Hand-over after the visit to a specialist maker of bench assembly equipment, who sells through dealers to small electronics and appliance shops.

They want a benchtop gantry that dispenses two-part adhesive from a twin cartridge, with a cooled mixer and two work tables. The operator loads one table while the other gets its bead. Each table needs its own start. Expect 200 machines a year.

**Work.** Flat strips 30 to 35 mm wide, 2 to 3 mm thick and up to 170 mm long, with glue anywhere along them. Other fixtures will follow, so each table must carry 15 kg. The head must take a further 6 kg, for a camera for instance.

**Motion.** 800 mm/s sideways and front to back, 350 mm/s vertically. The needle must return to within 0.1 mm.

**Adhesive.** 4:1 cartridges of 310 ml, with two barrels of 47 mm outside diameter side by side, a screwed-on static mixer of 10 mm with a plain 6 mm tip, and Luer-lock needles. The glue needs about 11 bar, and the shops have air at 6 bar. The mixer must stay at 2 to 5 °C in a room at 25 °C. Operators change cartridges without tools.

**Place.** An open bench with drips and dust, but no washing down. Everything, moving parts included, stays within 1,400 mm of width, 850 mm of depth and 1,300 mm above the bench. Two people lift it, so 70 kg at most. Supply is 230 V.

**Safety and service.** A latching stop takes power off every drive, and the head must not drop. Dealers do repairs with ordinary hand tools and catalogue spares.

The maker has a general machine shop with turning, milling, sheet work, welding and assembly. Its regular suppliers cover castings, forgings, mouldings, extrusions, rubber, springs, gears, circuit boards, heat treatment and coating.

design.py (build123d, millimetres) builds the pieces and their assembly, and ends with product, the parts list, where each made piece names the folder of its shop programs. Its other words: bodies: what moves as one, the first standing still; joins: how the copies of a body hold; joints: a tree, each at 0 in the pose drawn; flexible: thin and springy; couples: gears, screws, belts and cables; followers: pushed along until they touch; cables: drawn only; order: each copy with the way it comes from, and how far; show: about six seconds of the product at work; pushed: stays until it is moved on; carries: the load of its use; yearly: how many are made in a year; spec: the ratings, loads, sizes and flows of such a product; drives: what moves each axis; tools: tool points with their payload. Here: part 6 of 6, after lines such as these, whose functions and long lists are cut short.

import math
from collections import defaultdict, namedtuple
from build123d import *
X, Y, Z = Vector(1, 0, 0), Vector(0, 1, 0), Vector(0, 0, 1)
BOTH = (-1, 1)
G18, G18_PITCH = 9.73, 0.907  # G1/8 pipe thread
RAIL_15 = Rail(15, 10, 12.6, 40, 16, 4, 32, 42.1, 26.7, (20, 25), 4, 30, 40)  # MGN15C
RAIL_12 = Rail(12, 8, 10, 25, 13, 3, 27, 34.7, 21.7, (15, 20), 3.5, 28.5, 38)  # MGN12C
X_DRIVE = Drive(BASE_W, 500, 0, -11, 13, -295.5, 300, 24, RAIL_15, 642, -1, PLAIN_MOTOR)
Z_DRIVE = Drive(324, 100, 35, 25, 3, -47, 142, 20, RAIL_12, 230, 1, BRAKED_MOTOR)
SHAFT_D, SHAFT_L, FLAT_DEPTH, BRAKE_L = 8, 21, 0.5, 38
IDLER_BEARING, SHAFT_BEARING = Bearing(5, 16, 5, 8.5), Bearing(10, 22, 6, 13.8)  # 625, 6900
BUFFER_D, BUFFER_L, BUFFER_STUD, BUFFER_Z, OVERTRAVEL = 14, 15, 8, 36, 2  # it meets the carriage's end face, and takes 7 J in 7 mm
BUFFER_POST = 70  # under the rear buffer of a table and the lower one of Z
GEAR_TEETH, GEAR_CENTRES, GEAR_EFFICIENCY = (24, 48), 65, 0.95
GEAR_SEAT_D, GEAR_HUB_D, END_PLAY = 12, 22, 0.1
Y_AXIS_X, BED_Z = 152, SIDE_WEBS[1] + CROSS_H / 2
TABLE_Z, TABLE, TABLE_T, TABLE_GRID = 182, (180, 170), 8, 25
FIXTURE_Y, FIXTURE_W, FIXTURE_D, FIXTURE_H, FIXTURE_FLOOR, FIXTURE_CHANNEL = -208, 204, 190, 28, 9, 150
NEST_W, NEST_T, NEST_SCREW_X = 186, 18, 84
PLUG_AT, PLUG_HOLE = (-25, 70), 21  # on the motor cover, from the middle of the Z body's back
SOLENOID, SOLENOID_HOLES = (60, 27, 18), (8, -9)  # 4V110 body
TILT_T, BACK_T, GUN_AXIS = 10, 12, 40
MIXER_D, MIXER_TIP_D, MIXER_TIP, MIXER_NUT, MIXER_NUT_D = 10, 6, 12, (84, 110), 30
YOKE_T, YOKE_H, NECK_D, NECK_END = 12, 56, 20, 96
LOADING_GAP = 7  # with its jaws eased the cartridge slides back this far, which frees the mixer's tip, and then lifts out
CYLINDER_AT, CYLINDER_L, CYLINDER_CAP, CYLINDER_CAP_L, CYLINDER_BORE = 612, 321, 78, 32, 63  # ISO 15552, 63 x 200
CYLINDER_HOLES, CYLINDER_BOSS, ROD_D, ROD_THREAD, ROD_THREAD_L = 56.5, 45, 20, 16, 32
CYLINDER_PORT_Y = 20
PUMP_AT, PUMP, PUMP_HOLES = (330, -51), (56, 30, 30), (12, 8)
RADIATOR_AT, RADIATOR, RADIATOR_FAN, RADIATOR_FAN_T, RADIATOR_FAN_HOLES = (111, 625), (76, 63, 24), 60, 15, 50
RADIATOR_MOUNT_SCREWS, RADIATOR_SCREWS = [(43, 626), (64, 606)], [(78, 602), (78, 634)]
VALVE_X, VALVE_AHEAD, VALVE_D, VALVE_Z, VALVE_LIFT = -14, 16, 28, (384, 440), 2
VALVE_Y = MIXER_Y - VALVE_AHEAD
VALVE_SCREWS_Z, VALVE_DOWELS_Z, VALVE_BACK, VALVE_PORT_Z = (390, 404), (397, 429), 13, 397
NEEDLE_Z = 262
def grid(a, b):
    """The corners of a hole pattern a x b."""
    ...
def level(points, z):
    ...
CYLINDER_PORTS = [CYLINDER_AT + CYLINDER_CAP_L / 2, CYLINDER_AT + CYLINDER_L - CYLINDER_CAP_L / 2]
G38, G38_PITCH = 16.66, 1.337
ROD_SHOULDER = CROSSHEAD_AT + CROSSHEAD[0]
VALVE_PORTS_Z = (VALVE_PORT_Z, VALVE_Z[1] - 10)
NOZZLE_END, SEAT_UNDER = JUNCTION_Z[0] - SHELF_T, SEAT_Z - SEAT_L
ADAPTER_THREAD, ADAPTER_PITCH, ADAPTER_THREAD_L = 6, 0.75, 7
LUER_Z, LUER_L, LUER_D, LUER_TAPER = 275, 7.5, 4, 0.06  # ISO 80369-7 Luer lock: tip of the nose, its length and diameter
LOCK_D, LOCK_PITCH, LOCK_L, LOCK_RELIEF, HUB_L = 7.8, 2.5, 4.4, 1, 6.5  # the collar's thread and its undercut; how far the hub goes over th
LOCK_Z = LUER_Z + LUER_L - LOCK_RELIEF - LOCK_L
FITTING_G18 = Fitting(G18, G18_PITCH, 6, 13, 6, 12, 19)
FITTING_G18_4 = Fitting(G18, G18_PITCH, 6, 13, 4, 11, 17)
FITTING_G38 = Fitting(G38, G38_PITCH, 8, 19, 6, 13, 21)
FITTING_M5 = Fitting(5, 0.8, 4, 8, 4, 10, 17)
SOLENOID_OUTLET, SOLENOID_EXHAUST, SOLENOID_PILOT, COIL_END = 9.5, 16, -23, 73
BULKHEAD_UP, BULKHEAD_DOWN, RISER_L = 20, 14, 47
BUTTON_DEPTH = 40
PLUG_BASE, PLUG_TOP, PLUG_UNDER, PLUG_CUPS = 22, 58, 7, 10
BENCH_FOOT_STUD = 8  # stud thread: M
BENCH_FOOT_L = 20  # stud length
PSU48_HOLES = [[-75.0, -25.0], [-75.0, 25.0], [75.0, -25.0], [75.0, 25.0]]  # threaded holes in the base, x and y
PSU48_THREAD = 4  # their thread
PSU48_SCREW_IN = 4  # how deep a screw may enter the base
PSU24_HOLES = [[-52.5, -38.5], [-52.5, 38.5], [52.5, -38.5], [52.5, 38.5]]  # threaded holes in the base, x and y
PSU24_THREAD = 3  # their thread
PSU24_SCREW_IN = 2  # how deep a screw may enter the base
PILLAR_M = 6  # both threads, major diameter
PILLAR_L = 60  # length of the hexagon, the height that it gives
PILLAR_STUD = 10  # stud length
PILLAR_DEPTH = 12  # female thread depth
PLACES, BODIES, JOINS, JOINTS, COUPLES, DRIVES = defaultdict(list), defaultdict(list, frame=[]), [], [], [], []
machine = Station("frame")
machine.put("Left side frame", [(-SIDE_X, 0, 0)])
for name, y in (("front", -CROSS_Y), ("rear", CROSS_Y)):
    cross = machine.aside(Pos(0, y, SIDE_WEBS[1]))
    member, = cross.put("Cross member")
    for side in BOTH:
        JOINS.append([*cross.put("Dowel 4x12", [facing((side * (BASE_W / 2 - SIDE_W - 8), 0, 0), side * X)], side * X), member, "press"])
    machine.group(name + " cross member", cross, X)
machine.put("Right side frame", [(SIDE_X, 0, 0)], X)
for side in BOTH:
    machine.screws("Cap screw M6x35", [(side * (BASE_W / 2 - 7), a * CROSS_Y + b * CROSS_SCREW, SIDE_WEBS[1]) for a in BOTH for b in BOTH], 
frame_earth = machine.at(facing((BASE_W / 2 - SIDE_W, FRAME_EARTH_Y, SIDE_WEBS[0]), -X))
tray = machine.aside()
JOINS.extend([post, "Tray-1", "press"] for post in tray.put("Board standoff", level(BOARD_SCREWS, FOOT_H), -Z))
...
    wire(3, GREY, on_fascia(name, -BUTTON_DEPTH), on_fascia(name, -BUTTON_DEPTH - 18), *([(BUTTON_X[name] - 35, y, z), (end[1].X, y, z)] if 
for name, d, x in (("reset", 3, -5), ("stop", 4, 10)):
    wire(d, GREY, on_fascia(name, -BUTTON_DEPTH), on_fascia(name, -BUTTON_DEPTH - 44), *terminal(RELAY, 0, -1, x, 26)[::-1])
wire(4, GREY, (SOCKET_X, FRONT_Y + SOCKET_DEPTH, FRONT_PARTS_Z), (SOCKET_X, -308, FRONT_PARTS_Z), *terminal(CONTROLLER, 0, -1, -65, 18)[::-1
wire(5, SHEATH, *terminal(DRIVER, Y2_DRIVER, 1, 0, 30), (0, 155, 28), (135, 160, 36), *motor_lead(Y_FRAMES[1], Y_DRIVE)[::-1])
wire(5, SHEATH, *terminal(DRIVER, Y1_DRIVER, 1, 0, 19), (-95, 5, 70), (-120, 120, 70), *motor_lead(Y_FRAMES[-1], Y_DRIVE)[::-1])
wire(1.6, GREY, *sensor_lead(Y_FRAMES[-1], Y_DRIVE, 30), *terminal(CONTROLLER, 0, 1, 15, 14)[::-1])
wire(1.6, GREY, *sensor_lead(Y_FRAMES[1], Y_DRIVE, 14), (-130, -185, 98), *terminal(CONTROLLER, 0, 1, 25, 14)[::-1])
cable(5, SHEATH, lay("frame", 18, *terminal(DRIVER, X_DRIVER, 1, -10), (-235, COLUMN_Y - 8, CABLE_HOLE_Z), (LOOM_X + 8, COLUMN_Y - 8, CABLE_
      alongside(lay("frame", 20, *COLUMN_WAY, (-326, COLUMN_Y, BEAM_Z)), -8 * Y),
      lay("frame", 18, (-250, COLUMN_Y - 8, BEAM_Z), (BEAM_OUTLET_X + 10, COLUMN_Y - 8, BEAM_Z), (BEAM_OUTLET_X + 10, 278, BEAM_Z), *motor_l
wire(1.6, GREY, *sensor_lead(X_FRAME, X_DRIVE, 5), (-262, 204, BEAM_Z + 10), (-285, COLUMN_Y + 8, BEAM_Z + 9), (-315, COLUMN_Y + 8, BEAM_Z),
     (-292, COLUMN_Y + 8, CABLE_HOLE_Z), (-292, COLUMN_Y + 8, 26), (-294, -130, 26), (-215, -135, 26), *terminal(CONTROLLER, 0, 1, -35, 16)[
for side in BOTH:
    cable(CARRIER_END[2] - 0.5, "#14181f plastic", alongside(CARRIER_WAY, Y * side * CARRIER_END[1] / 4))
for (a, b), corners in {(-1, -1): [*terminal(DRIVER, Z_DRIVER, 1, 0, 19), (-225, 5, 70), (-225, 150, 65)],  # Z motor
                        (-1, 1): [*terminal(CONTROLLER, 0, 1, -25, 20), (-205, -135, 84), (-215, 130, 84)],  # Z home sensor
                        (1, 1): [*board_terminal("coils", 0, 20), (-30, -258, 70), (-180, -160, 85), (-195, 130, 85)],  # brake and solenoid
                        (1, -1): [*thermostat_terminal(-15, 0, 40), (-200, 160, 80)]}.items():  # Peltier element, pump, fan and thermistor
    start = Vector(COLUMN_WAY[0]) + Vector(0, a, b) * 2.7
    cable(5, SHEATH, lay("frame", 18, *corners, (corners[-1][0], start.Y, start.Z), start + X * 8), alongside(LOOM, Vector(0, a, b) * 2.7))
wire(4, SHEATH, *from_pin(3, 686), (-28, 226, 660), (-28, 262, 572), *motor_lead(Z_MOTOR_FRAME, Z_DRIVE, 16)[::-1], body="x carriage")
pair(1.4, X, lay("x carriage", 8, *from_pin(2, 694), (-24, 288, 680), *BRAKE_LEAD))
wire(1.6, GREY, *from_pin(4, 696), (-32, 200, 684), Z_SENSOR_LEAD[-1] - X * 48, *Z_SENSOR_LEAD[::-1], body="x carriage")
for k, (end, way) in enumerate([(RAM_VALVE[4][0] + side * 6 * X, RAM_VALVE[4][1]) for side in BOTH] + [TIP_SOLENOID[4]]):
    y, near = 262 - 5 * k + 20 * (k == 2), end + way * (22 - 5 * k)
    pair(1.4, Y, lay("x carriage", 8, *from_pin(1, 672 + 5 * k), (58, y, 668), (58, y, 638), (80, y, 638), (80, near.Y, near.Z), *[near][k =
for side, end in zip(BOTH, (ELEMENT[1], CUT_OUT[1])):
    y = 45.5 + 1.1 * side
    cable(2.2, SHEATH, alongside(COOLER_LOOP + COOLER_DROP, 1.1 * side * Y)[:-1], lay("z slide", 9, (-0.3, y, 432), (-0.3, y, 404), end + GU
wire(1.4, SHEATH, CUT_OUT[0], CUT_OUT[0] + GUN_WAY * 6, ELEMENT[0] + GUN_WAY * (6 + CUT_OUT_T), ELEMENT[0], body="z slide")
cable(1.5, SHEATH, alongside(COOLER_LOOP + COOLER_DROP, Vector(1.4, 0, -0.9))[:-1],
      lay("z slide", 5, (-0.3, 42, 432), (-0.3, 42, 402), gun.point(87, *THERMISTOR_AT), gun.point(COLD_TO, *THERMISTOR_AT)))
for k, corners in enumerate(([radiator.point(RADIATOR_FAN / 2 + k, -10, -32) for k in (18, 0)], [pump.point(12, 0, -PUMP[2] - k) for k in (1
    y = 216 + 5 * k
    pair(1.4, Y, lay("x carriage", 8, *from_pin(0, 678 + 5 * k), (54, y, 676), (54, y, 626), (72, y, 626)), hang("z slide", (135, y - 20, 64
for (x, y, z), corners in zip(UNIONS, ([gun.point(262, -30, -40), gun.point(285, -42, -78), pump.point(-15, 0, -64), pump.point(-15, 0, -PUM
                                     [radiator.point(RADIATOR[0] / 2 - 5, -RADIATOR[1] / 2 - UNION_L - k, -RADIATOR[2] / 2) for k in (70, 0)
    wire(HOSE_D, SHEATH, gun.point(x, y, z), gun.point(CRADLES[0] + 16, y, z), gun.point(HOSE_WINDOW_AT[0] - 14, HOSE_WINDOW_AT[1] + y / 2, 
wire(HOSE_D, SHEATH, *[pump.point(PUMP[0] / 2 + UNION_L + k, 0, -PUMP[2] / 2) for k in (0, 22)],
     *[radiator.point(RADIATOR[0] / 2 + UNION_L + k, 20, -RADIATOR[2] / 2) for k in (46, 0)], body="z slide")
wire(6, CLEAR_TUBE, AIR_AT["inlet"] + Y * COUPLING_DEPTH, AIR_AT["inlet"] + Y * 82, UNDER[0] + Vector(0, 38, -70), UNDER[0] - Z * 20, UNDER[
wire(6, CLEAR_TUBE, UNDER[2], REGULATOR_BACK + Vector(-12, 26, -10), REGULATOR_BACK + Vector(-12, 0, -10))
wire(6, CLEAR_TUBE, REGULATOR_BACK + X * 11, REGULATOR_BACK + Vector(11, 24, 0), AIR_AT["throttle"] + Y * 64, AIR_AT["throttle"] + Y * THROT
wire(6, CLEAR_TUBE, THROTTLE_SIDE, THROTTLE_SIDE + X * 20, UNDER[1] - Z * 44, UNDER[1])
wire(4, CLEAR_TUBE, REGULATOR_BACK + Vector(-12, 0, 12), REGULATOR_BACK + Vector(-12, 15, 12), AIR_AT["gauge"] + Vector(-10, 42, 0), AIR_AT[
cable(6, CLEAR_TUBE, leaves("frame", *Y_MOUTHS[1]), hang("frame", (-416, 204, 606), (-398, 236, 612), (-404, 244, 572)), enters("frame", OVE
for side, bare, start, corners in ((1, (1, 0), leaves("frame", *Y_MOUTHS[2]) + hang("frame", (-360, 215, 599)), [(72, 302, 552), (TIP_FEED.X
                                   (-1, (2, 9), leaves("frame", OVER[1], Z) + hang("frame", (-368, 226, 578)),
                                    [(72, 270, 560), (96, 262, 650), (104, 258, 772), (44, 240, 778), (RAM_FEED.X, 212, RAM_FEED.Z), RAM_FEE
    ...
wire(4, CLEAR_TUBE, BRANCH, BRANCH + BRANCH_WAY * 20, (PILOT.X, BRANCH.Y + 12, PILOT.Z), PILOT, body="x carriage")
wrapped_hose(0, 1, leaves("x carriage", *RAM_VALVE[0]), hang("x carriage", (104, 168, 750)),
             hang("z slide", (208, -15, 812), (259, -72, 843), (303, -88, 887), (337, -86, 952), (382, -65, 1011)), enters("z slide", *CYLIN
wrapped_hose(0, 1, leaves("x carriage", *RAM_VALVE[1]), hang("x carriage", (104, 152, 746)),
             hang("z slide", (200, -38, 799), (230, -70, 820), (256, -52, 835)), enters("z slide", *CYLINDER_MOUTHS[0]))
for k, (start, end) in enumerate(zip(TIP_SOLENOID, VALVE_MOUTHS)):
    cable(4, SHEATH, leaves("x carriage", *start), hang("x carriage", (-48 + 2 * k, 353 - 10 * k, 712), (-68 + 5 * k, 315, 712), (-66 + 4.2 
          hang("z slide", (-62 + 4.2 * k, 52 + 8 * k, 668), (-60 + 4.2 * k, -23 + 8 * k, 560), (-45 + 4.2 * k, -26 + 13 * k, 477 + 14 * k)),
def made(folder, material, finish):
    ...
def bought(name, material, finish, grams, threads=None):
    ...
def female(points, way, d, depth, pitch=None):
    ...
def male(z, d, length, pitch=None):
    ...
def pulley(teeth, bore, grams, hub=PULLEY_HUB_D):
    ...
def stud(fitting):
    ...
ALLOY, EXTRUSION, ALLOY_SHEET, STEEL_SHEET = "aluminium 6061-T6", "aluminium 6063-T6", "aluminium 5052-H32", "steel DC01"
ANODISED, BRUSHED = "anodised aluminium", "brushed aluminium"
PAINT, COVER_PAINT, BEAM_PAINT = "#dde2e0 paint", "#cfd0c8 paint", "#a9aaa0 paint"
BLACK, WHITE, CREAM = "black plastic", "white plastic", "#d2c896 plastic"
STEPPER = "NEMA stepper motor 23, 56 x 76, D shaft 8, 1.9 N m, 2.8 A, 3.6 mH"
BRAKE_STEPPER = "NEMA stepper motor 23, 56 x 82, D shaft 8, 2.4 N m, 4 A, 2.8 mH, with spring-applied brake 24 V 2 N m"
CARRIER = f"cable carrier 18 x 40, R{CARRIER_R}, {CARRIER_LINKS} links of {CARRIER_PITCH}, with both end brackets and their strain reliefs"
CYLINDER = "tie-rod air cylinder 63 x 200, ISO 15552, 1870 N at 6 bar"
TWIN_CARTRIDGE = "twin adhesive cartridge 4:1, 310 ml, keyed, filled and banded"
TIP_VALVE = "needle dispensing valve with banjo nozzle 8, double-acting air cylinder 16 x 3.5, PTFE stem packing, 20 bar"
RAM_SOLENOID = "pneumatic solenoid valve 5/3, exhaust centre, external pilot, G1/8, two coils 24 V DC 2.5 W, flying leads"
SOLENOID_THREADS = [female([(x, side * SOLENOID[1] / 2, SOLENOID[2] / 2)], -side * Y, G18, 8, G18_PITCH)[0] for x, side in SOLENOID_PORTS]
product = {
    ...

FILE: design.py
    "pieces": {
        "Left side frame": made("left_side_frame", EXTRUSION, ANODISED),
        "Right side frame": made("right_side_frame", EXTRUSION, ANODISED),
        "Cross member": made("cross_member", ALLOY, ANODISED),
        "Middle deck": made("middle_deck", ALLOY_SHEET, BRUSHED),
        "Outer deck": made("outer_deck", ALLOY_SHEET, BRUSHED),
        "Tray": made("tray", ALLOY_SHEET, PAINT),
        "Rear panel": made("rear_panel", ALLOY_SHEET, PAINT),
        "Fascia": made("fascia", STEEL_SHEET, PAINT),
        "Fascia cheek": made("fascia_cheek", STEEL_SHEET, PAINT),
        "Interface board": made("interface_board", "FR4", "#1f6b3a plastic"),
        "Belt anchor": made("belt_anchor", ALLOY, ANODISED),
        "Belt plate": made("belt_plate", "mild steel S235", "zinc steel"),
        "Home flag": made("home_flag", STEEL_SHEET, "zinc steel"),
        "Idler": made("idler", ALLOY, "aluminium"),
        "Idler post": made("idler_post", "stainless steel 303", "stainless steel"),
        "Tensioner": made("tensioner", "mild steel S235", "zinc steel"),
        "Y bed": made("y_bed", EXTRUSION, ANODISED),
        "Y end block": made("y_end_block", ALLOY, ANODISED),
        "Y cover": made("y_cover", ALLOY_SHEET, COVER_PAINT),
        "Saddle": made("saddle", ALLOY, ANODISED),
        "Table plate": made("table_plate", ALLOY, ANODISED),
        "Fixture base": made("fixture_base", "phenolic laminate", "#9c4618 plastic"),
        "Fixture top": made("fixture_top", "phenolic laminate", "#ac5814 plastic"),
        "Work clamp": made("work_clamp", "acetal (POM)", BLACK),
        "Work locator": made("work_locator", "acetal (POM)", BLACK),
        "Left column": made("left_column", EXTRUSION, ANODISED),
        "Right column": made("right_column", EXTRUSION, ANODISED),
        "Column cap": made("column_cap", ALLOY_SHEET, ANODISED),
        "Beam": made("beam", EXTRUSION, ANODISED),
        "Beam hatch": made("beam_hatch", ALLOY_SHEET, ANODISED),
        "Beam cover": made("beam_cover", ALLOY_SHEET, BEAM_PAINT),
        "X carriage": made("x_carriage", ALLOY, ANODISED),
        "Carrier tray": made("carrier_tray", ALLOY_SHEET, ANODISED),
        "Z body": made("z_body", EXTRUSION, ANODISED),
        "Z cap": made("z_cap", ALLOY, ANODISED),
        "Z cover": made("z_cover", ALLOY_SHEET, PAINT),
        "Z carriage": made("z_carriage", ALLOY, ANODISED),
        "Motor cover": made("motor_cover", ALLOY_SHEET, PAINT),
        "Carrier bracket": made("carrier_bracket", STEEL_SHEET, PAINT),
        "Slide plate": made("slide_plate", ALLOY, ANODISED),
        "Tilt plate": made("tilt_plate", ALLOY, ANODISED),
        "Back plate": made("back_plate", ALLOY, ANODISED),
        "Cylinder plate": made("cylinder_plate", ALLOY, ANODISED),
        "Yoke": made("yoke", ALLOY, ANODISED),
        "Cradle": made("cradle", ALLOY, ANODISED),
        "Crosshead": made("crosshead", ALLOY, ANODISED),
        "Plunger": made("plunger", "acetal (POM)", CREAM),
        "Resin disc": made("resin_disc", "acetal (POM)", CREAM),
        "Hardener disc": made("hardener_disc", "acetal (POM)", CREAM),
        "Cold block": made("cold_block", ALLOY, "aluminium"),
        "Insulator": made("insulator", "PTFE", WHITE),
        "Radiator mount": made("radiator_mount", ALLOY, ANODISED),
        "Valve spacer": made("valve_spacer", ALLOY, ANODISED),
        "Valve bracket": made("valve_bracket", ALLOY, ANODISED),
        "Valve shelf": made("valve_shelf", ALLOY, ANODISED),
        "Junction block": made("junction_block", "acetal (POM)", WHITE),
        "Air box": made("air_box", ALLOY_SHEET, PAINT),
        "Air box back": made("air_box_back", ALLOY_SHEET, PAINT),
        "Motor hatch": made("motor_hatch", ALLOY_SHEET, PAINT),
        "Gun rib": made("gun_rib", ALLOY, ANODISED),
        "Cartridge jaw": made("cartridge_jaw", "mild steel S235", "blackened steel"),
        "Gear case": made("gear_case", ALLOY, ANODISED),
        "Motor plate": made("motor_plate", ALLOY, ANODISED),
        "Pulley shaft": made("pulley_shaft", "steel C45", "blackened steel"),
        "Y rail": bought("profile rail and carriage miniature 15, standard, 454 long, 4.61 kN", "bearing steel", "ground steel", 481),
        "Y guide block": bought("profile rail and carriage miniature 15, standard, 454 long, 4.61 kN", "bearing steel", "ground steel", 59, female(level(grid(*RAIL_15.holes), RAIL_15.top), -Z, 3, RAIL_15.thread)),
        "X rail": bought("profile rail and carriage miniature 15, standard, 642 long, 4.61 kN", "bearing steel", "ground steel", 680),
        "X guide block": bought("profile rail and carriage miniature 15, standard, 642 long, 4.61 kN", "bearing steel", "ground steel", 59, female(level(grid(*RAIL_15.holes), RAIL_15.top), -Z, 3, RAIL_15.thread)),
        "Z rail": bought("profile rail and carriage miniature 12, standard, 230 long, 2.84 kN", "bearing steel", "ground steel", 150),
        "Z guide block": bought("profile rail and carriage miniature 12, standard, 230 long, 2.84 kN", "bearing steel", "ground steel", 34, female(level(grid(*RAIL_12.holes), RAIL_12.top), -Z, 3, RAIL_12.thread)),
        "Motor caps": bought(STEPPER, "die-cast aluminium", "aluminium", 106),
        "Motor stator": bought(STEPPER, "laminated steel", "black paint", 620),
        "Motor plug": bought(STEPPER, "pa66", WHITE, 1.6),
        "Motor rotor": bought(STEPPER, "steel", "ground steel", 325),
        "Z motor caps": bought(BRAKE_STEPPER, "die-cast aluminium", "aluminium", 106),
        "Z motor stator": bought(BRAKE_STEPPER, "laminated steel", "black paint", 685),
        "Z motor plug": bought(BRAKE_STEPPER, "pa66", WHITE, 1.6),
        "Z motor rotor": bought(BRAKE_STEPPER, "steel", "ground steel", 360),
        "Z motor brake": bought(BRAKE_STEPPER, "steel", "black paint", 430),
        "Pulley 24T": pulley(X_DRIVE.teeth, SHAFT_D, 20),
        "Pulley 20T": pulley(Z_DRIVE.teeth, SHAFT_BEARING.bore, 14),
        "Pulley 48T": pulley(GEAR_TEETH[1], GEAR_SEAT_D, 78, GEAR_HUB_D),
        "Y belt": bought("timing belt 3GT, 15 wide, endless, 1002 long, 334 teeth", "rubber", "black rubber", 33) | {"flexible": True},
        "X belt": bought("timing belt 3GT, 15 wide, endless, 1263 long, 421 teeth", "rubber", "black rubber", 42) | {"flexible": True},
        "Z belt": bought("timing belt 3GT, 15 wide, endless, 444 long, 148 teeth", "rubber", "black rubber", 15) | {"flexible": True},
        "Z gear belt": bought("timing belt 3GT, 15 wide, endless, 240 long, 80 teeth", "rubber", "black rubber", 8) | {"flexible": True},
        "Bearing inner ring": {"bought": "BEARING 625"},
        "Bearing outer ring": {"bought": "BEARING 625"},
        "Shaft bearing inner ring": {"bought": "BEARING 6900"},
        "Shaft bearing outer ring": {"bought": "BEARING 6900"},
        "Home sensor": bought("slotted optical sensor 24 V NPN, 5 mm slot", "pbt", BLACK, 5),
        "Buffer": bought("stud buffer 14 x 15, urethane rubber 90 Shore A, M5 x 8", "rubber", "black rubber", 2.6),
        "Buffer core": bought("stud buffer 14 x 15, urethane rubber 90 Shore A, M5 x 8", "steel", "zinc steel", 2.4, male(0, 5, BUFFER_STUD)),
        "Buffer post": bought("male-female hexagon standoff M5 x 70 + 8, 8 across flats, steel", "steel", "zinc steel", 30, male(0, 5, BUFFER_STUD) + female([(0, 0, BUFFER_POST)], -Z, 5, BUFFER_STUD + 2)),
        "Foot": bought("rubber foot with stud 30 x 20, M8 x 20, 39 kg", "rubber", "black rubber", 12.96),
        "Foot stud": bought("rubber foot with stud 30 x 20, M8 x 20, 39 kg", "zinc steel", "zinc steel", 16.27, male(BENCH_FOOT_L, BENCH_FOOT_STUD, BENCH_FOOT_L)),
        "Carrier end": bought(CARRIER, "pa6", BLACK, 12),
        "Carrier relief": bought(CARRIER, "rubber", "black rubber", 6),
        "Cylinder caps": bought(CYLINDER, "die-cast aluminium", "#26272b paint", 900, female(level(grid(CYLINDER_HOLES, CYLINDER_HOLES), CYLINDER_AT), Z, 8, 16) + female([(-CYLINDER_CAP / 2, CYLINDER_PORT_Y / 2, z) for z in CYLINDER_PORTS], X, G38, 10, G38_PITCH)),
        "Cylinder barrel": bought(CYLINDER, "aluminium", "aluminium", 780),
        "Cylinder rod": bought(CYLINDER, "steel C45", "chrome", 920, male(ROD_SHOULDER, ROD_THREAD, ROD_THREAD_L, 1.5)),
        "Rod nut": {"bought": "ISO4032 M16x1.5", "finish": "blackened steel"},
        "Cartridge": bought(TWIN_CARTRIDGE, "PP", "#dfe0d8 plastic", 440, male(MIXER_NUT[1] + 2, NECK_D, MIXER_NUT[1] + 2 - NECK_END, 2)),
        "Cartridge pistons": bought(TWIN_CARTRIDGE, "PP", WHITE, 14),
        "Mixer": bought("static mixer 10 x 84, bell inlet, plain tip 6", "PP", "#1f4a38 plastic", 6),
        "Mixer nut": bought("mixer retaining nut", "PP", "#c9c8c0 plastic", 8, female([(0, 0, NECK_END)], Z, NECK_D, MIXER_NUT[1] - NECK_END, 2)),
        "Tape": bought(TWIN_CARTRIDGE, "PVC", "#c9a035 plastic", 5),
        "Gap pad": bought("thermal gap pad 40 x 40 x 2, 6 W/mK", "silicone rubber", "grey rubber", 9),
        "Peltier element": bought("Peltier element 40 x 40 x 4, 24 V 30 W", "ceramic", WHITE, 23),
        "Water block": bought("water cooling block 40 x 40 x 12, unions for 6 mm hose", "aluminium", "aluminium", 38),
        "Thermistor": bought("NTC thermistor probe 10 k, 4 x 15", "stainless steel", "stainless steel", 2),
        "Thermal cut-out": bought("bimetal thermal cut-out 9 x 4, normally closed, opens at 65 C, 24 V 2.5 A", "steel", "nickel", 1.5),
        "Pump": bought("brushless water pump with tank 24 V 4 W", "pa66", BLACK, 70, female([(side * PUMP_HOLES[0], PUMP_HOLES[1], 0) for side in BOTH], -Z, 3, 10)),
        "Pump filler": bought("brushless water pump with tank 24 V 4 W", "aluminium", "nickel", 14),
        "Radiator": bought("water cooling radiator for a 60 mm fan", "aluminium", "aluminium", 95, female([(x - RADIATOR_AT[0], z - RADIATOR_AT[1], 0) for x, z in RADIATOR_SCREWS], -Z, 3, 8) + female(level(grid(RADIATOR_FAN_HOLES, RADIATOR_FAN_HOLES), -RADIATOR[2]), Z, 3, 7)),
        "Radiator fan frame": bought("axial fan 60 x 60 x 15, 24 V, 28 m3/h", "pbt", BLACK, 20),
        "Radiator fan rotor": bought("axial fan 60 x 60 x 15, 24 V, 28 m3/h", "pbt", "dark grey plastic", 14),
        "Case fan frame": bought("axial fan 80 x 80 x 25, 24 V, 64 m3/h", "pbt", BLACK, 43.5),
        "Case fan rotor": bought("axial fan 80 x 80 x 25, 24 V, 64 m3/h", "pbt", "dark grey plastic", 30),
        "Case fan leads": bought("axial fan 80 x 80 x 25, 24 V, 64 m3/h", "copper wire in pvc", "red plastic", 0.18),
        "Tip valve": bought(TIP_VALVE, "stainless steel 303", "stainless steel", 180, female([(0, VALVE_BACK, z) for z in VALVE_SCREWS_Z], -Y, 4, 9) + female([(-VALVE_BACK, 0, z) for z in VALVE_PORTS_Z], X, 5, 6)
                            + female([(0, 0, NOZZLE_END)], Z, ADAPTER_THREAD, ADAPTER_THREAD_L + 1, ADAPTER_PITCH)),
        "Valve stem": bought(TIP_VALVE, "stainless steel 303", "ground steel", 13),
        "Valve seat": bought("spare seat 5 x 3 for the needle dispensing valve, bore 1.2", "PEEK", "#c8b89a plastic", 0.07),
        "Luer adapter": bought("Luer-lock needle adapter M6 x 0.75", "stainless steel 303", "stainless steel", 7,
                               male(NOZZLE_END - 0.5 + ADAPTER_THREAD_L, ADAPTER_THREAD, ADAPTER_THREAD_L, ADAPTER_PITCH) + female([(0, 0, LOCK_Z)], Z, LOCK_D, LOCK_L, LOCK_PITCH)),
        "Needle": bought("dispensing needle 18 gauge, threaded Luer-lock hub", "PP", "light grey plastic", 0.5, male(LUER_Z + HUB_L, LOCK_D, LOCK_L, LOCK_PITCH)),
        "Elbow stud 6": bought("push-in elbow G1/8, 6 mm tube, compact, 10 bar", "brass", "nickel", 9, stud(FITTING_G18)),
        "Elbow body 6": bought("push-in elbow G1/8, 6 mm tube, compact, 10 bar", "pbt", BLACK, 3),
        "Elbow stud 4": bought("push-in elbow G1/8, 4 mm tube, compact, 10 bar", "brass", "nickel", 8, stud(FITTING_G18_4)),
        "Elbow body 4": bought("push-in elbow G1/8, 4 mm tube, compact, 10 bar", "pbt", BLACK, 3),
        "Speed needle": bought("push-in elbow G3/8, 6 mm tube, with meter-in speed control, 10 bar", "brass", "nickel", 18),
        "Elbow stud G38": bought("push-in elbow G3/8, 6 mm tube, with meter-in speed control, 10 bar", "brass", "nickel", 24, stud(FITTING_G38)),
        "Elbow body G38": bought("push-in elbow G3/8, 6 mm tube, with meter-in speed control, 10 bar", "pbt", "#1c1a33 plastic", 3),
        "Elbow stud M5": bought("push-in elbow M5, 4 mm tube, compact, 10 bar", "brass", "nickel", 3, stud(FITTING_M5)),
        "Elbow body M5": bought("push-in elbow M5, 4 mm tube, compact, 10 bar", "pbt", BLACK, 3),
        "Straight fitting": bought("push-in pneumatic fitting G1/8, 6 mm tube, straight, 10 bar", "brass", "nickel", 14, stud(FITTING_G18)),
        "Branch fitting": bought("push-in run tee G1/8, 6 mm tube, 4 mm branch, 10 bar", "brass", "nickel", 18, stud(FITTING_G18)),
        "Silencer": bought("flat sintered silencer G1/8", "brass", "brass", 5, male(0, G18, 5, G18_PITCH)),
        "Solenoid valve": bought("pneumatic solenoid valve 5/2, G1/8, 24 V DC 2.5 W, flying leads", "aluminium", "aluminium", 62, SOLENOID_THREADS),
        "Solenoid coil": bought("pneumatic solenoid valve 5/2, G1/8, 24 V DC 2.5 W, flying leads", "pa6 over copper", BLACK, 59),
        "Ram valve": bought(RAM_SOLENOID, "aluminium", "aluminium", 68, SOLENOID_THREADS + female([(SOLENOID_PILOT, 0, SOLENOID[2])], -Z, 5, 6)),
        "Ram valve coils": bought(RAM_SOLENOID, "pa6 over copper", BLACK, 75),
        "Gauge case": bought("panel pressure gauge 40, 0 to 10 bar, 4 mm push-in", "steel", "chrome", 65, male(0, 40, 24, 1)),
        "Gauge dial": bought("panel pressure gauge 40, 0 to 10 bar, 4 mm push-in", "aluminium", "white paint", 2),
        "Gauge pointer": bought("panel pressure gauge 40, 0 to 10 bar, 4 mm push-in", "aluminium", "black paint", 0.2),
        "Gauge ring": bought("panel ring nut M40 x 1", "pa66", "grey plastic", 3, female([(0, 0, 0)], Z, 40, 6, 1)),
        "Throttle": bought("panel needle throttle valve, 6 mm push-in", "brass", "nickel", 25, male(0, 12, 30, 1)),
        "Throttle knob": bought("panel needle throttle valve, 6 mm push-in", "pbt", BLACK, 3),
        "Throttle nut": bought("panel nut M12 x 1", "brass", "nickel", 2, female([(0, 0, 0)], Z, 12, 3, 1)),
        "Regulator": bought("panel pressure regulator 0.5 to 7 bar, locking knob, 6 mm push-in", "zinc", "aluminium", 150, male(12, 28, 12, 1)),
        "Regulator knob": bought("panel pressure regulator 0.5 to 7 bar, locking knob, 6 mm push-in", "pbt", BLACK, 9),
        "Regulator ring": bought("regulator panel ring M28 x 1", "pbt", "#7a1428 plastic", 4, female([(0, 0, 0)], Z, 28, 8, 1)),
        "Air inlet": bought("bulkhead quick-coupling plug, 6 mm push-in", "brass", "nickel", 24, male(0, 13, 22, 1)),
        "Air inlet nut": bought("panel nut M13 x 1", "brass", "nickel", 2, female([(0, 0, 0)], Z, 13, 3, 1)),
        "Bulkhead union": bought("push-in bulkhead union, 6 mm tube", "brass", "nickel", 20, male(0, 14, BULKHEAD_DOWN, 1)),
        "Bulkhead release ring": bought("push-in bulkhead union, 6 mm tube", "pom", BLACK, 0.4),
        "Bulkhead nut": bought("panel nut M14 x 1", "brass", "nickel", 3, female([(0, 0, 0)], Z, 14, 4, 1)),
        "Y piece": bought("push-in Y connector, 6 mm tube", "pbt", "#1c1a33 plastic", 9),
        "Button body": bought("push button 22 mm, momentary, 1 NO, 24 V 5 A", "pa66", "#e4e6e6 plastic", 22, male(0, 22, BUTTON_DEPTH, 1)),
        "Green button": bought("push button 22 mm, momentary, 1 NO, 24 V 5 A", "pc", "#11913f plastic", 2.5),
        "Yellow button": bought("push button 22 mm, momentary, 1 NO, 24 V 5 A", "pc", "#d9a013 plastic", 2.5),
        "Red button": bought("push button 22 mm, momentary, 1 NO, 24 V 5 A", "pc", "#b0122d plastic", 2.5),
        "Button ring": bought("push button fixing ring M22 x 1", "pa66", "grey plastic", 3, female([(0, 0, 0)], Z, 22, 6, 1)),
        "Stop body": bought("emergency stop button 22 mm, 40 mm low head, twist release, 2 NC", "pa6", "#e4e6e6 plastic", 30, male(0, 22, BUTTON_DEPTH, 1)),
        "Stop head": bought("emergency stop button 22 mm, 40 mm low head, twist release, 2 NC", "pa6", "#d4142e plastic", 14),
        "Rocker housing": bought("lit rocker switch 31 x 25, cut-out 28.5 x 22, 2-pole, 16 A, 230 V", "pa66", BLACK, 11.2),
        "Rocker": bought("lit rocker switch 31 x 25, cut-out 28.5 x 22, 2-pole, 16 A, 230 V", "pc", "#8e1420 plastic", 3.8),
        "Mains inlet": bought("IEC appliance inlet C14, 10 A, with T 5 A fuse, snap-in, 1.5 mm panel", "pa6", BLACK, 17),
        "Pendant socket": bought("D-sub panel socket DE-9", "steel", "nickel", 5),
        "Pendant socket insert": bought("D-sub panel socket DE-9", "pbt", "#1d5a96 plastic", 2),
        "Supply 48 V": bought("enclosed power supply 48 V 350 W, 7.3 A, 215 x 115 x 30", "aluminium", "aluminium", 760, female(level(PSU48_HOLES, 0), Z, PSU48_THREAD, PSU48_SCREW_IN)),
        "Supply 48 V terminal cover": bought("enclosed power supply 48 V 350 W, 7.3 A, 215 x 115 x 30", "pc", "clear", 2.6),
        "Supply 24 V": bought("enclosed power supply 24 V 100 W, 4.5 A, 129 x 97 x 30", "aluminium", "aluminium", 340, female(level(PSU24_HOLES, 0), Z, PSU24_THREAD, PSU24_SCREW_IN)),
        "Supply 24 V terminal cover": bought("enclosed power supply 24 V 100 W, 4.5 A, 129 x 97 x 30", "pc", "clear", 2),
        "Driver": bought("microstep driver 20 to 80 V, 4 A rms, 5.6 A peak, with brake output", "aluminium", "black paint", 210),
        "Driver terminals": bought("microstep driver 20 to 80 V, 4 A rms, 5.6 A peak, with brake output", "pa66", "green plastic", 20),
        "Controller": bought("four-axis dispensing motion controller 24 V 6 W", "aluminium", "dark grey paint", 380),
        "Controller terminals": bought("four-axis dispensing motion controller 24 V 6 W", "pa66", "green plastic", 20),
        "Mains filter": bought("mains filter 250 V 6 A", "aluminium", "nickel", 90),
        "Mains filter terminals": bought("mains filter 250 V 6 A", "pa66", "green plastic", 20),
        "Safety relay": bought("two-channel safety relay module 24 V, monitored reset, three force-guided paths 250 V 8 A", "pc", "yellow plastic", 140),
        "Safety relay terminals": bought("two-channel safety relay module 24 V, monitored reset, three force-guided paths 250 V 8 A", "pa66", "green plastic", 20),
        "Thermostat": bought("panel temperature controller 48 x 48, 24 V DC, NTC input, relay output 10 A", "pc", BLACK, 130),
        "Head socket": bought("circular connector 21 mm, 19 pins, 5 A, keyed", "pa66", BLACK, 18, male(0, PLUG_HOLE, PLUG_UNDER, 1)),
        "Head plug": bought("circular connector 21 mm, 19 pins, 5 A, keyed", "pa66", BLACK, 16),
        "Head socket nut": bought("panel nut M21 x 1", "brass", "nickel", 3, female([(0, 0, 0)], Z, PLUG_HOLE, 4, 1)),
        "Earth tag": bought("serrated earth ring terminal M4", "copper", "tin", 0.45),
        "Board standoff": {"bought": "STANDOFF M3x8"},
        "Clinch nut M3": {"bought": "CLINCH M3"},
        "O-ring 4x1": {"bought": "ORING 4x1", "material": "EPDM rubber"},
        "O-ring 8x1.5": {"bought": "ORING 8x1.5", "material": "EPDM rubber"},
        "Mixer O-ring": {"bought": "ORING 6x1.5", "material": "EPDM rubber"},
        "Passage plug M4x10": {"bought": "ISO7380 M4x10", "material": "stainless steel A2", "finish": "stainless steel"},
        "Mains clip": bought("self-adhesive flat cable clip, 20 wide", "pa66", WHITE, 0.8),
        "Datum pin": {"bought": "ISO2338 8x18", "material": "brass", "finish": "brass"},
        "Air box standoff": bought("male-female hexagon standoff M6 x 60 + 10, 10 across flats, brass", "brass", "brass", 43.78, male(-1.5, PILLAR_M, PILLAR_STUD - 1.5) + female([(0, 0, PILLAR_L)], -Z, PILLAR_M, PILLAR_DEPTH)),
        "Riser tube": bought("nylon air tube 6 x 4, cut to 47", "PA12", "#e8e8e4 plastic", 0.8),
        "Washer M3": {"bought": "ISO7089 M3"},
        "Washer M4": {"bought": "ISO7089 M4"},
        "Fan guard": bought("wire finger guard 60 x 60", "steel", "chrome", 12),
        "Grommet 5": bought("rubber grommet 5 x 3, groove 6", "rubber", "black rubber", 0.2),
        "Grommet 25": bought("rubber grommet 25 x 21.5, groove 2.5", "rubber", "black rubber", 1.2),
        "Grommet 40": bought("rubber grommet 40 x 32, groove 2.5", "rubber", "black rubber", 4),
        "Black screw M4x12": {"bought": "ISO4762 M4x12", "finish": "blackened steel"},
        "Black screw M4x20": {"bought": "ISO4762 M4x20", "finish": "blackened steel"},
        "Black sunk screw M4x16": {"bought": "ISO10642 M4x16", "finish": "blackened steel"},
        "Black sunk screw M4x60": {"bought": "ISO10642 M4x60", "finish": "blackened steel"},
        "Button screw M3x4": {"bought": "ISO7380 M3x4"},
        "Button screw M3x6": {"bought": "ISO7380 M3x6"},
        "Button screw M3x8": {"bought": "ISO7380 M3x8"},
        "Button screw M3x14": {"bought": "ISO7380 M3x14"},
        "Button screw M4x6": {"bought": "ISO7380 M4x6"},
        "Button screw M4x8": {"bought": "ISO7380 M4x8"},
        "Button screw M4x10": {"bought": "ISO7380 M4x10"},
        "Button screw M4x16": {"bought": "ISO7380 M4x16"},
        "Button screw M5x16": {"bought": "ISO7380 M5x16"},
        "Button screw M5x20": {"bought": "ISO7380 M5x20"},
        "Button screw M6x12": {"bought": "ISO7380 M6x12"},
        "Cap screw M3x10": {"bought": "ISO4762 M3x10"},
        "Cap screw M3x12": {"bought": "ISO4762 M3x12"},
        "Cap screw M3x16": {"bought": "ISO4762 M3x16"},
        "Cap screw M3x20": {"bought": "ISO4762 M3x20"},
        "Cap screw M3x22": {"bought": "ISO4762 M3x22"},
        "Cap screw M4x12": {"bought": "ISO4762 M4x12"},
        "Cap screw M4x14": {"bought": "ISO4762 M4x14"},
        "Cap screw M4x16": {"bought": "ISO4762 M4x16"},
        "Cap screw M4x55": {"bought": "ISO4762 M4x55"},
        "Cap screw M4x70": {"bought": "ISO4762 M4x70"},
        "Cap screw M5x12": {"bought": "ISO4762 M5x12"},
        "Cap screw M5x16": {"bought": "ISO4762 M5x16"},
        "Cap screw M5x30": {"bought": "ISO4762 M5x30"},
        "Cap screw M6x14": {"bought": "ISO4762 M6x14"},
        "Cap screw M6x20": {"bought": "ISO4762 M6x20"},
        "Cap screw M6x30": {"bought": "ISO4762 M6x30"},
        "Cap screw M6x35": {"bought": "ISO4762 M6x35"},
        "Cap screw M6x60": {"bought": "ISO4762 M6x60"},
        "Cap screw M8x20": {"bought": "ISO4762 M8x20"},
        "Cap screw M8x40": {"bought": "ISO4762 M8x40"},
        "Dowel 4x12": {"bought": "ISO2338 4x12"},
        "Dowel 6x16": {"bought": "ISO2338 6x16"},
        "Dowel 6x20": {"bought": "ISO2338 6x20"},
        "Dowel 8x20": {"bought": "ISO2338 8x20"},
        "Dowel 8x32": {"bought": "ISO2338 8x32"},

        "Nut M3": {"bought": "ISO4032 M3"},
        "Nut M4": {"bought": "ISO4032 M4"},
        "Set screw M4x5": {"bought": "ISO4026 M4x5"},
        "Set screw M8x30": {"bought": "ISO4026 M8x30"},
        "Sunk screw M3x8": {"bought": "ISO10642 M3x8"},
        "Sunk screw M5x16": {"bought": "ISO10642 M5x16"},
        "Thumb screw M3x16": bought("knurled thumb screw M3 x 16, with collar, DIN 464", "steel", "nickel", 4, male(0, 3, 16)),
        "Thumb screw M5x20": bought("knurled thumb screw M5 x 20, with collar, DIN 464", "steel", "blackened steel", 18, male(0, 5, 20)),
        "Wing screw M6x16": bought("wing screw M6 x 16, DIN 316", "steel", "nickel", 12, male(0, 6, 16)),
    },
    "bodies": dict(BODIES),
    "joins": JOINS,
    "joints": JOINTS,
    "couples": COUPLES,
    "followers": [{"joint": "pistons", "between": ["Cartridge pistons-1", "Resin disc-1", "Hardener disc-1", "Plunger-1", "Plunger-2"], "pushed": True}],
    "drives": DRIVES,  # the Z brake holds 419 N: 4 times the head, 2.6 times the head with a further 6 kg
    "tools": [{"on": "Needle-1", "at": [VALVE_X, VALVE_Y, NEEDLE_Z], "payload_kg": 6},
              *[{"on": f"Fixture top-{k}", "at": [side * Y_AXIS_X, FIXTURE_Y, TABLE_Z + TABLE_T + FIXTURE_H + NEST_T], "payload_kg": 15} for k, side in enumerate(BOTH, 1)]],
    "carries": [{"on": [f"Fixture top-{k}"], "newtons": 150} for k in (1, 2)],
    # 230 V AC, 2.5 A: fused inlet, two-pole rocker, filter, Supply 24 V and, through two paths of the safety relay, Supply 48 V; 1 mm2 brown and blue. Earth points are masked from paint and anodising.
    # 48 V, 7.3 A: Supply 48 V to the interface board by 1.5 mm2 red and black; a 4 A blade fuse for each of the four drivers, by 2 x 0.75 mm2.
    # 24 V, 4.5 A: Supply 24 V to the board. Blade fuses: 2 A for controller (0.25 A), safety relay (0.1 A) and case fan (0.1 A); 2 A for the thermostat's relay,
    #   which feeds the Peltier element (1.25 A) through the cut-out on the water block; 1 A for thermostat, pump (0.17 A) and radiator fan (0.08 A), which run on.
    # Stop: both NC contacts of the stop button go to the safety relay, which stays off until the reset button is pressed. Its third path feeds brake and solenoids, behind a 1 A fuse.
    # Y2, Y1 and X motors (2.8 A a phase) and Z motor (4 A): Driver-1 to Driver-4, by 4 x 0.5 mm2; step and direction come from the controller.
    # Z brake (0.25 A): a MOSFET on the board, worked by Driver-4's brake output, so it opens only while the motor holds; a stop shuts it at once, while 48 V is still up.
    # Ram valve (two coils) and tip solenoid (0.1 A each): three MOSFETs, worked by the controller. Without current the tip shuts, and the ram is vented on both sides and stands still; so it rests between beads, too.
    # Home sensors, start and purge buttons, pendant socket and the safety relay's state: inputs of the controller. Thermistor: input of the thermostat.
    # Four cables (Z motor; Z sensor; brake and solenoids; cooler) pass the left column, the beam and the carrier to 18 pins of the keyed plug on the motor cover.
    "cables": CABLES,
    "order": machine.steps,
    "show": [
        {"move": {"z": 50, "ram": LOADING_GAP}, "seconds": 0.4},
        {"move": {"x": -138, "y1": 155}, "seconds": 0.7},
        {"move": {"z": -24}, "seconds": 0.4},
        {"move": {"tip valve": 2}, "seconds": 0.1},
        {"move": {"y1": 285, "ram": 22}, "seconds": 0.9, "steady": True},
        {"move": {"tip valve": 0, "z": 40}, "seconds": 0.4},
        {"move": {"x": 166, "y1": 0, "y2": 155}, "seconds": 0.9},
        {"move": {"z": -24}, "seconds": 0.4},
        {"move": {"tip valve": 2}, "seconds": 0.1},
        {"move": {"y2": 285, "ram": 37}, "seconds": 0.9, "steady": True},
        {"move": {"tip valve": 0, "z": 40}, "seconds": 0.4},
        {"move": {"x": 0, "y2": 0}, "seconds": 0.8},
    ],
    "spec": {"grams": 54000,
             "volts": 230, "watts": 400, "hot": {"Peltier element-1": 45},  # its warm side: 40 W into a radiator of 2 W/K, in a room at 25 C
             "flows": [{"of": "adhesive", "bar": 11, "in": list(gun.point(NECK_END - 2, 0, GUN_AXIS)), "out": [VALVE_X, VALVE_Y, NEEDLE_Z + 1],
                        "open": {"tip valve": VALVE_LIFT}, "shut": {"tip valve": 0}, "bore": 0.7}]},
}
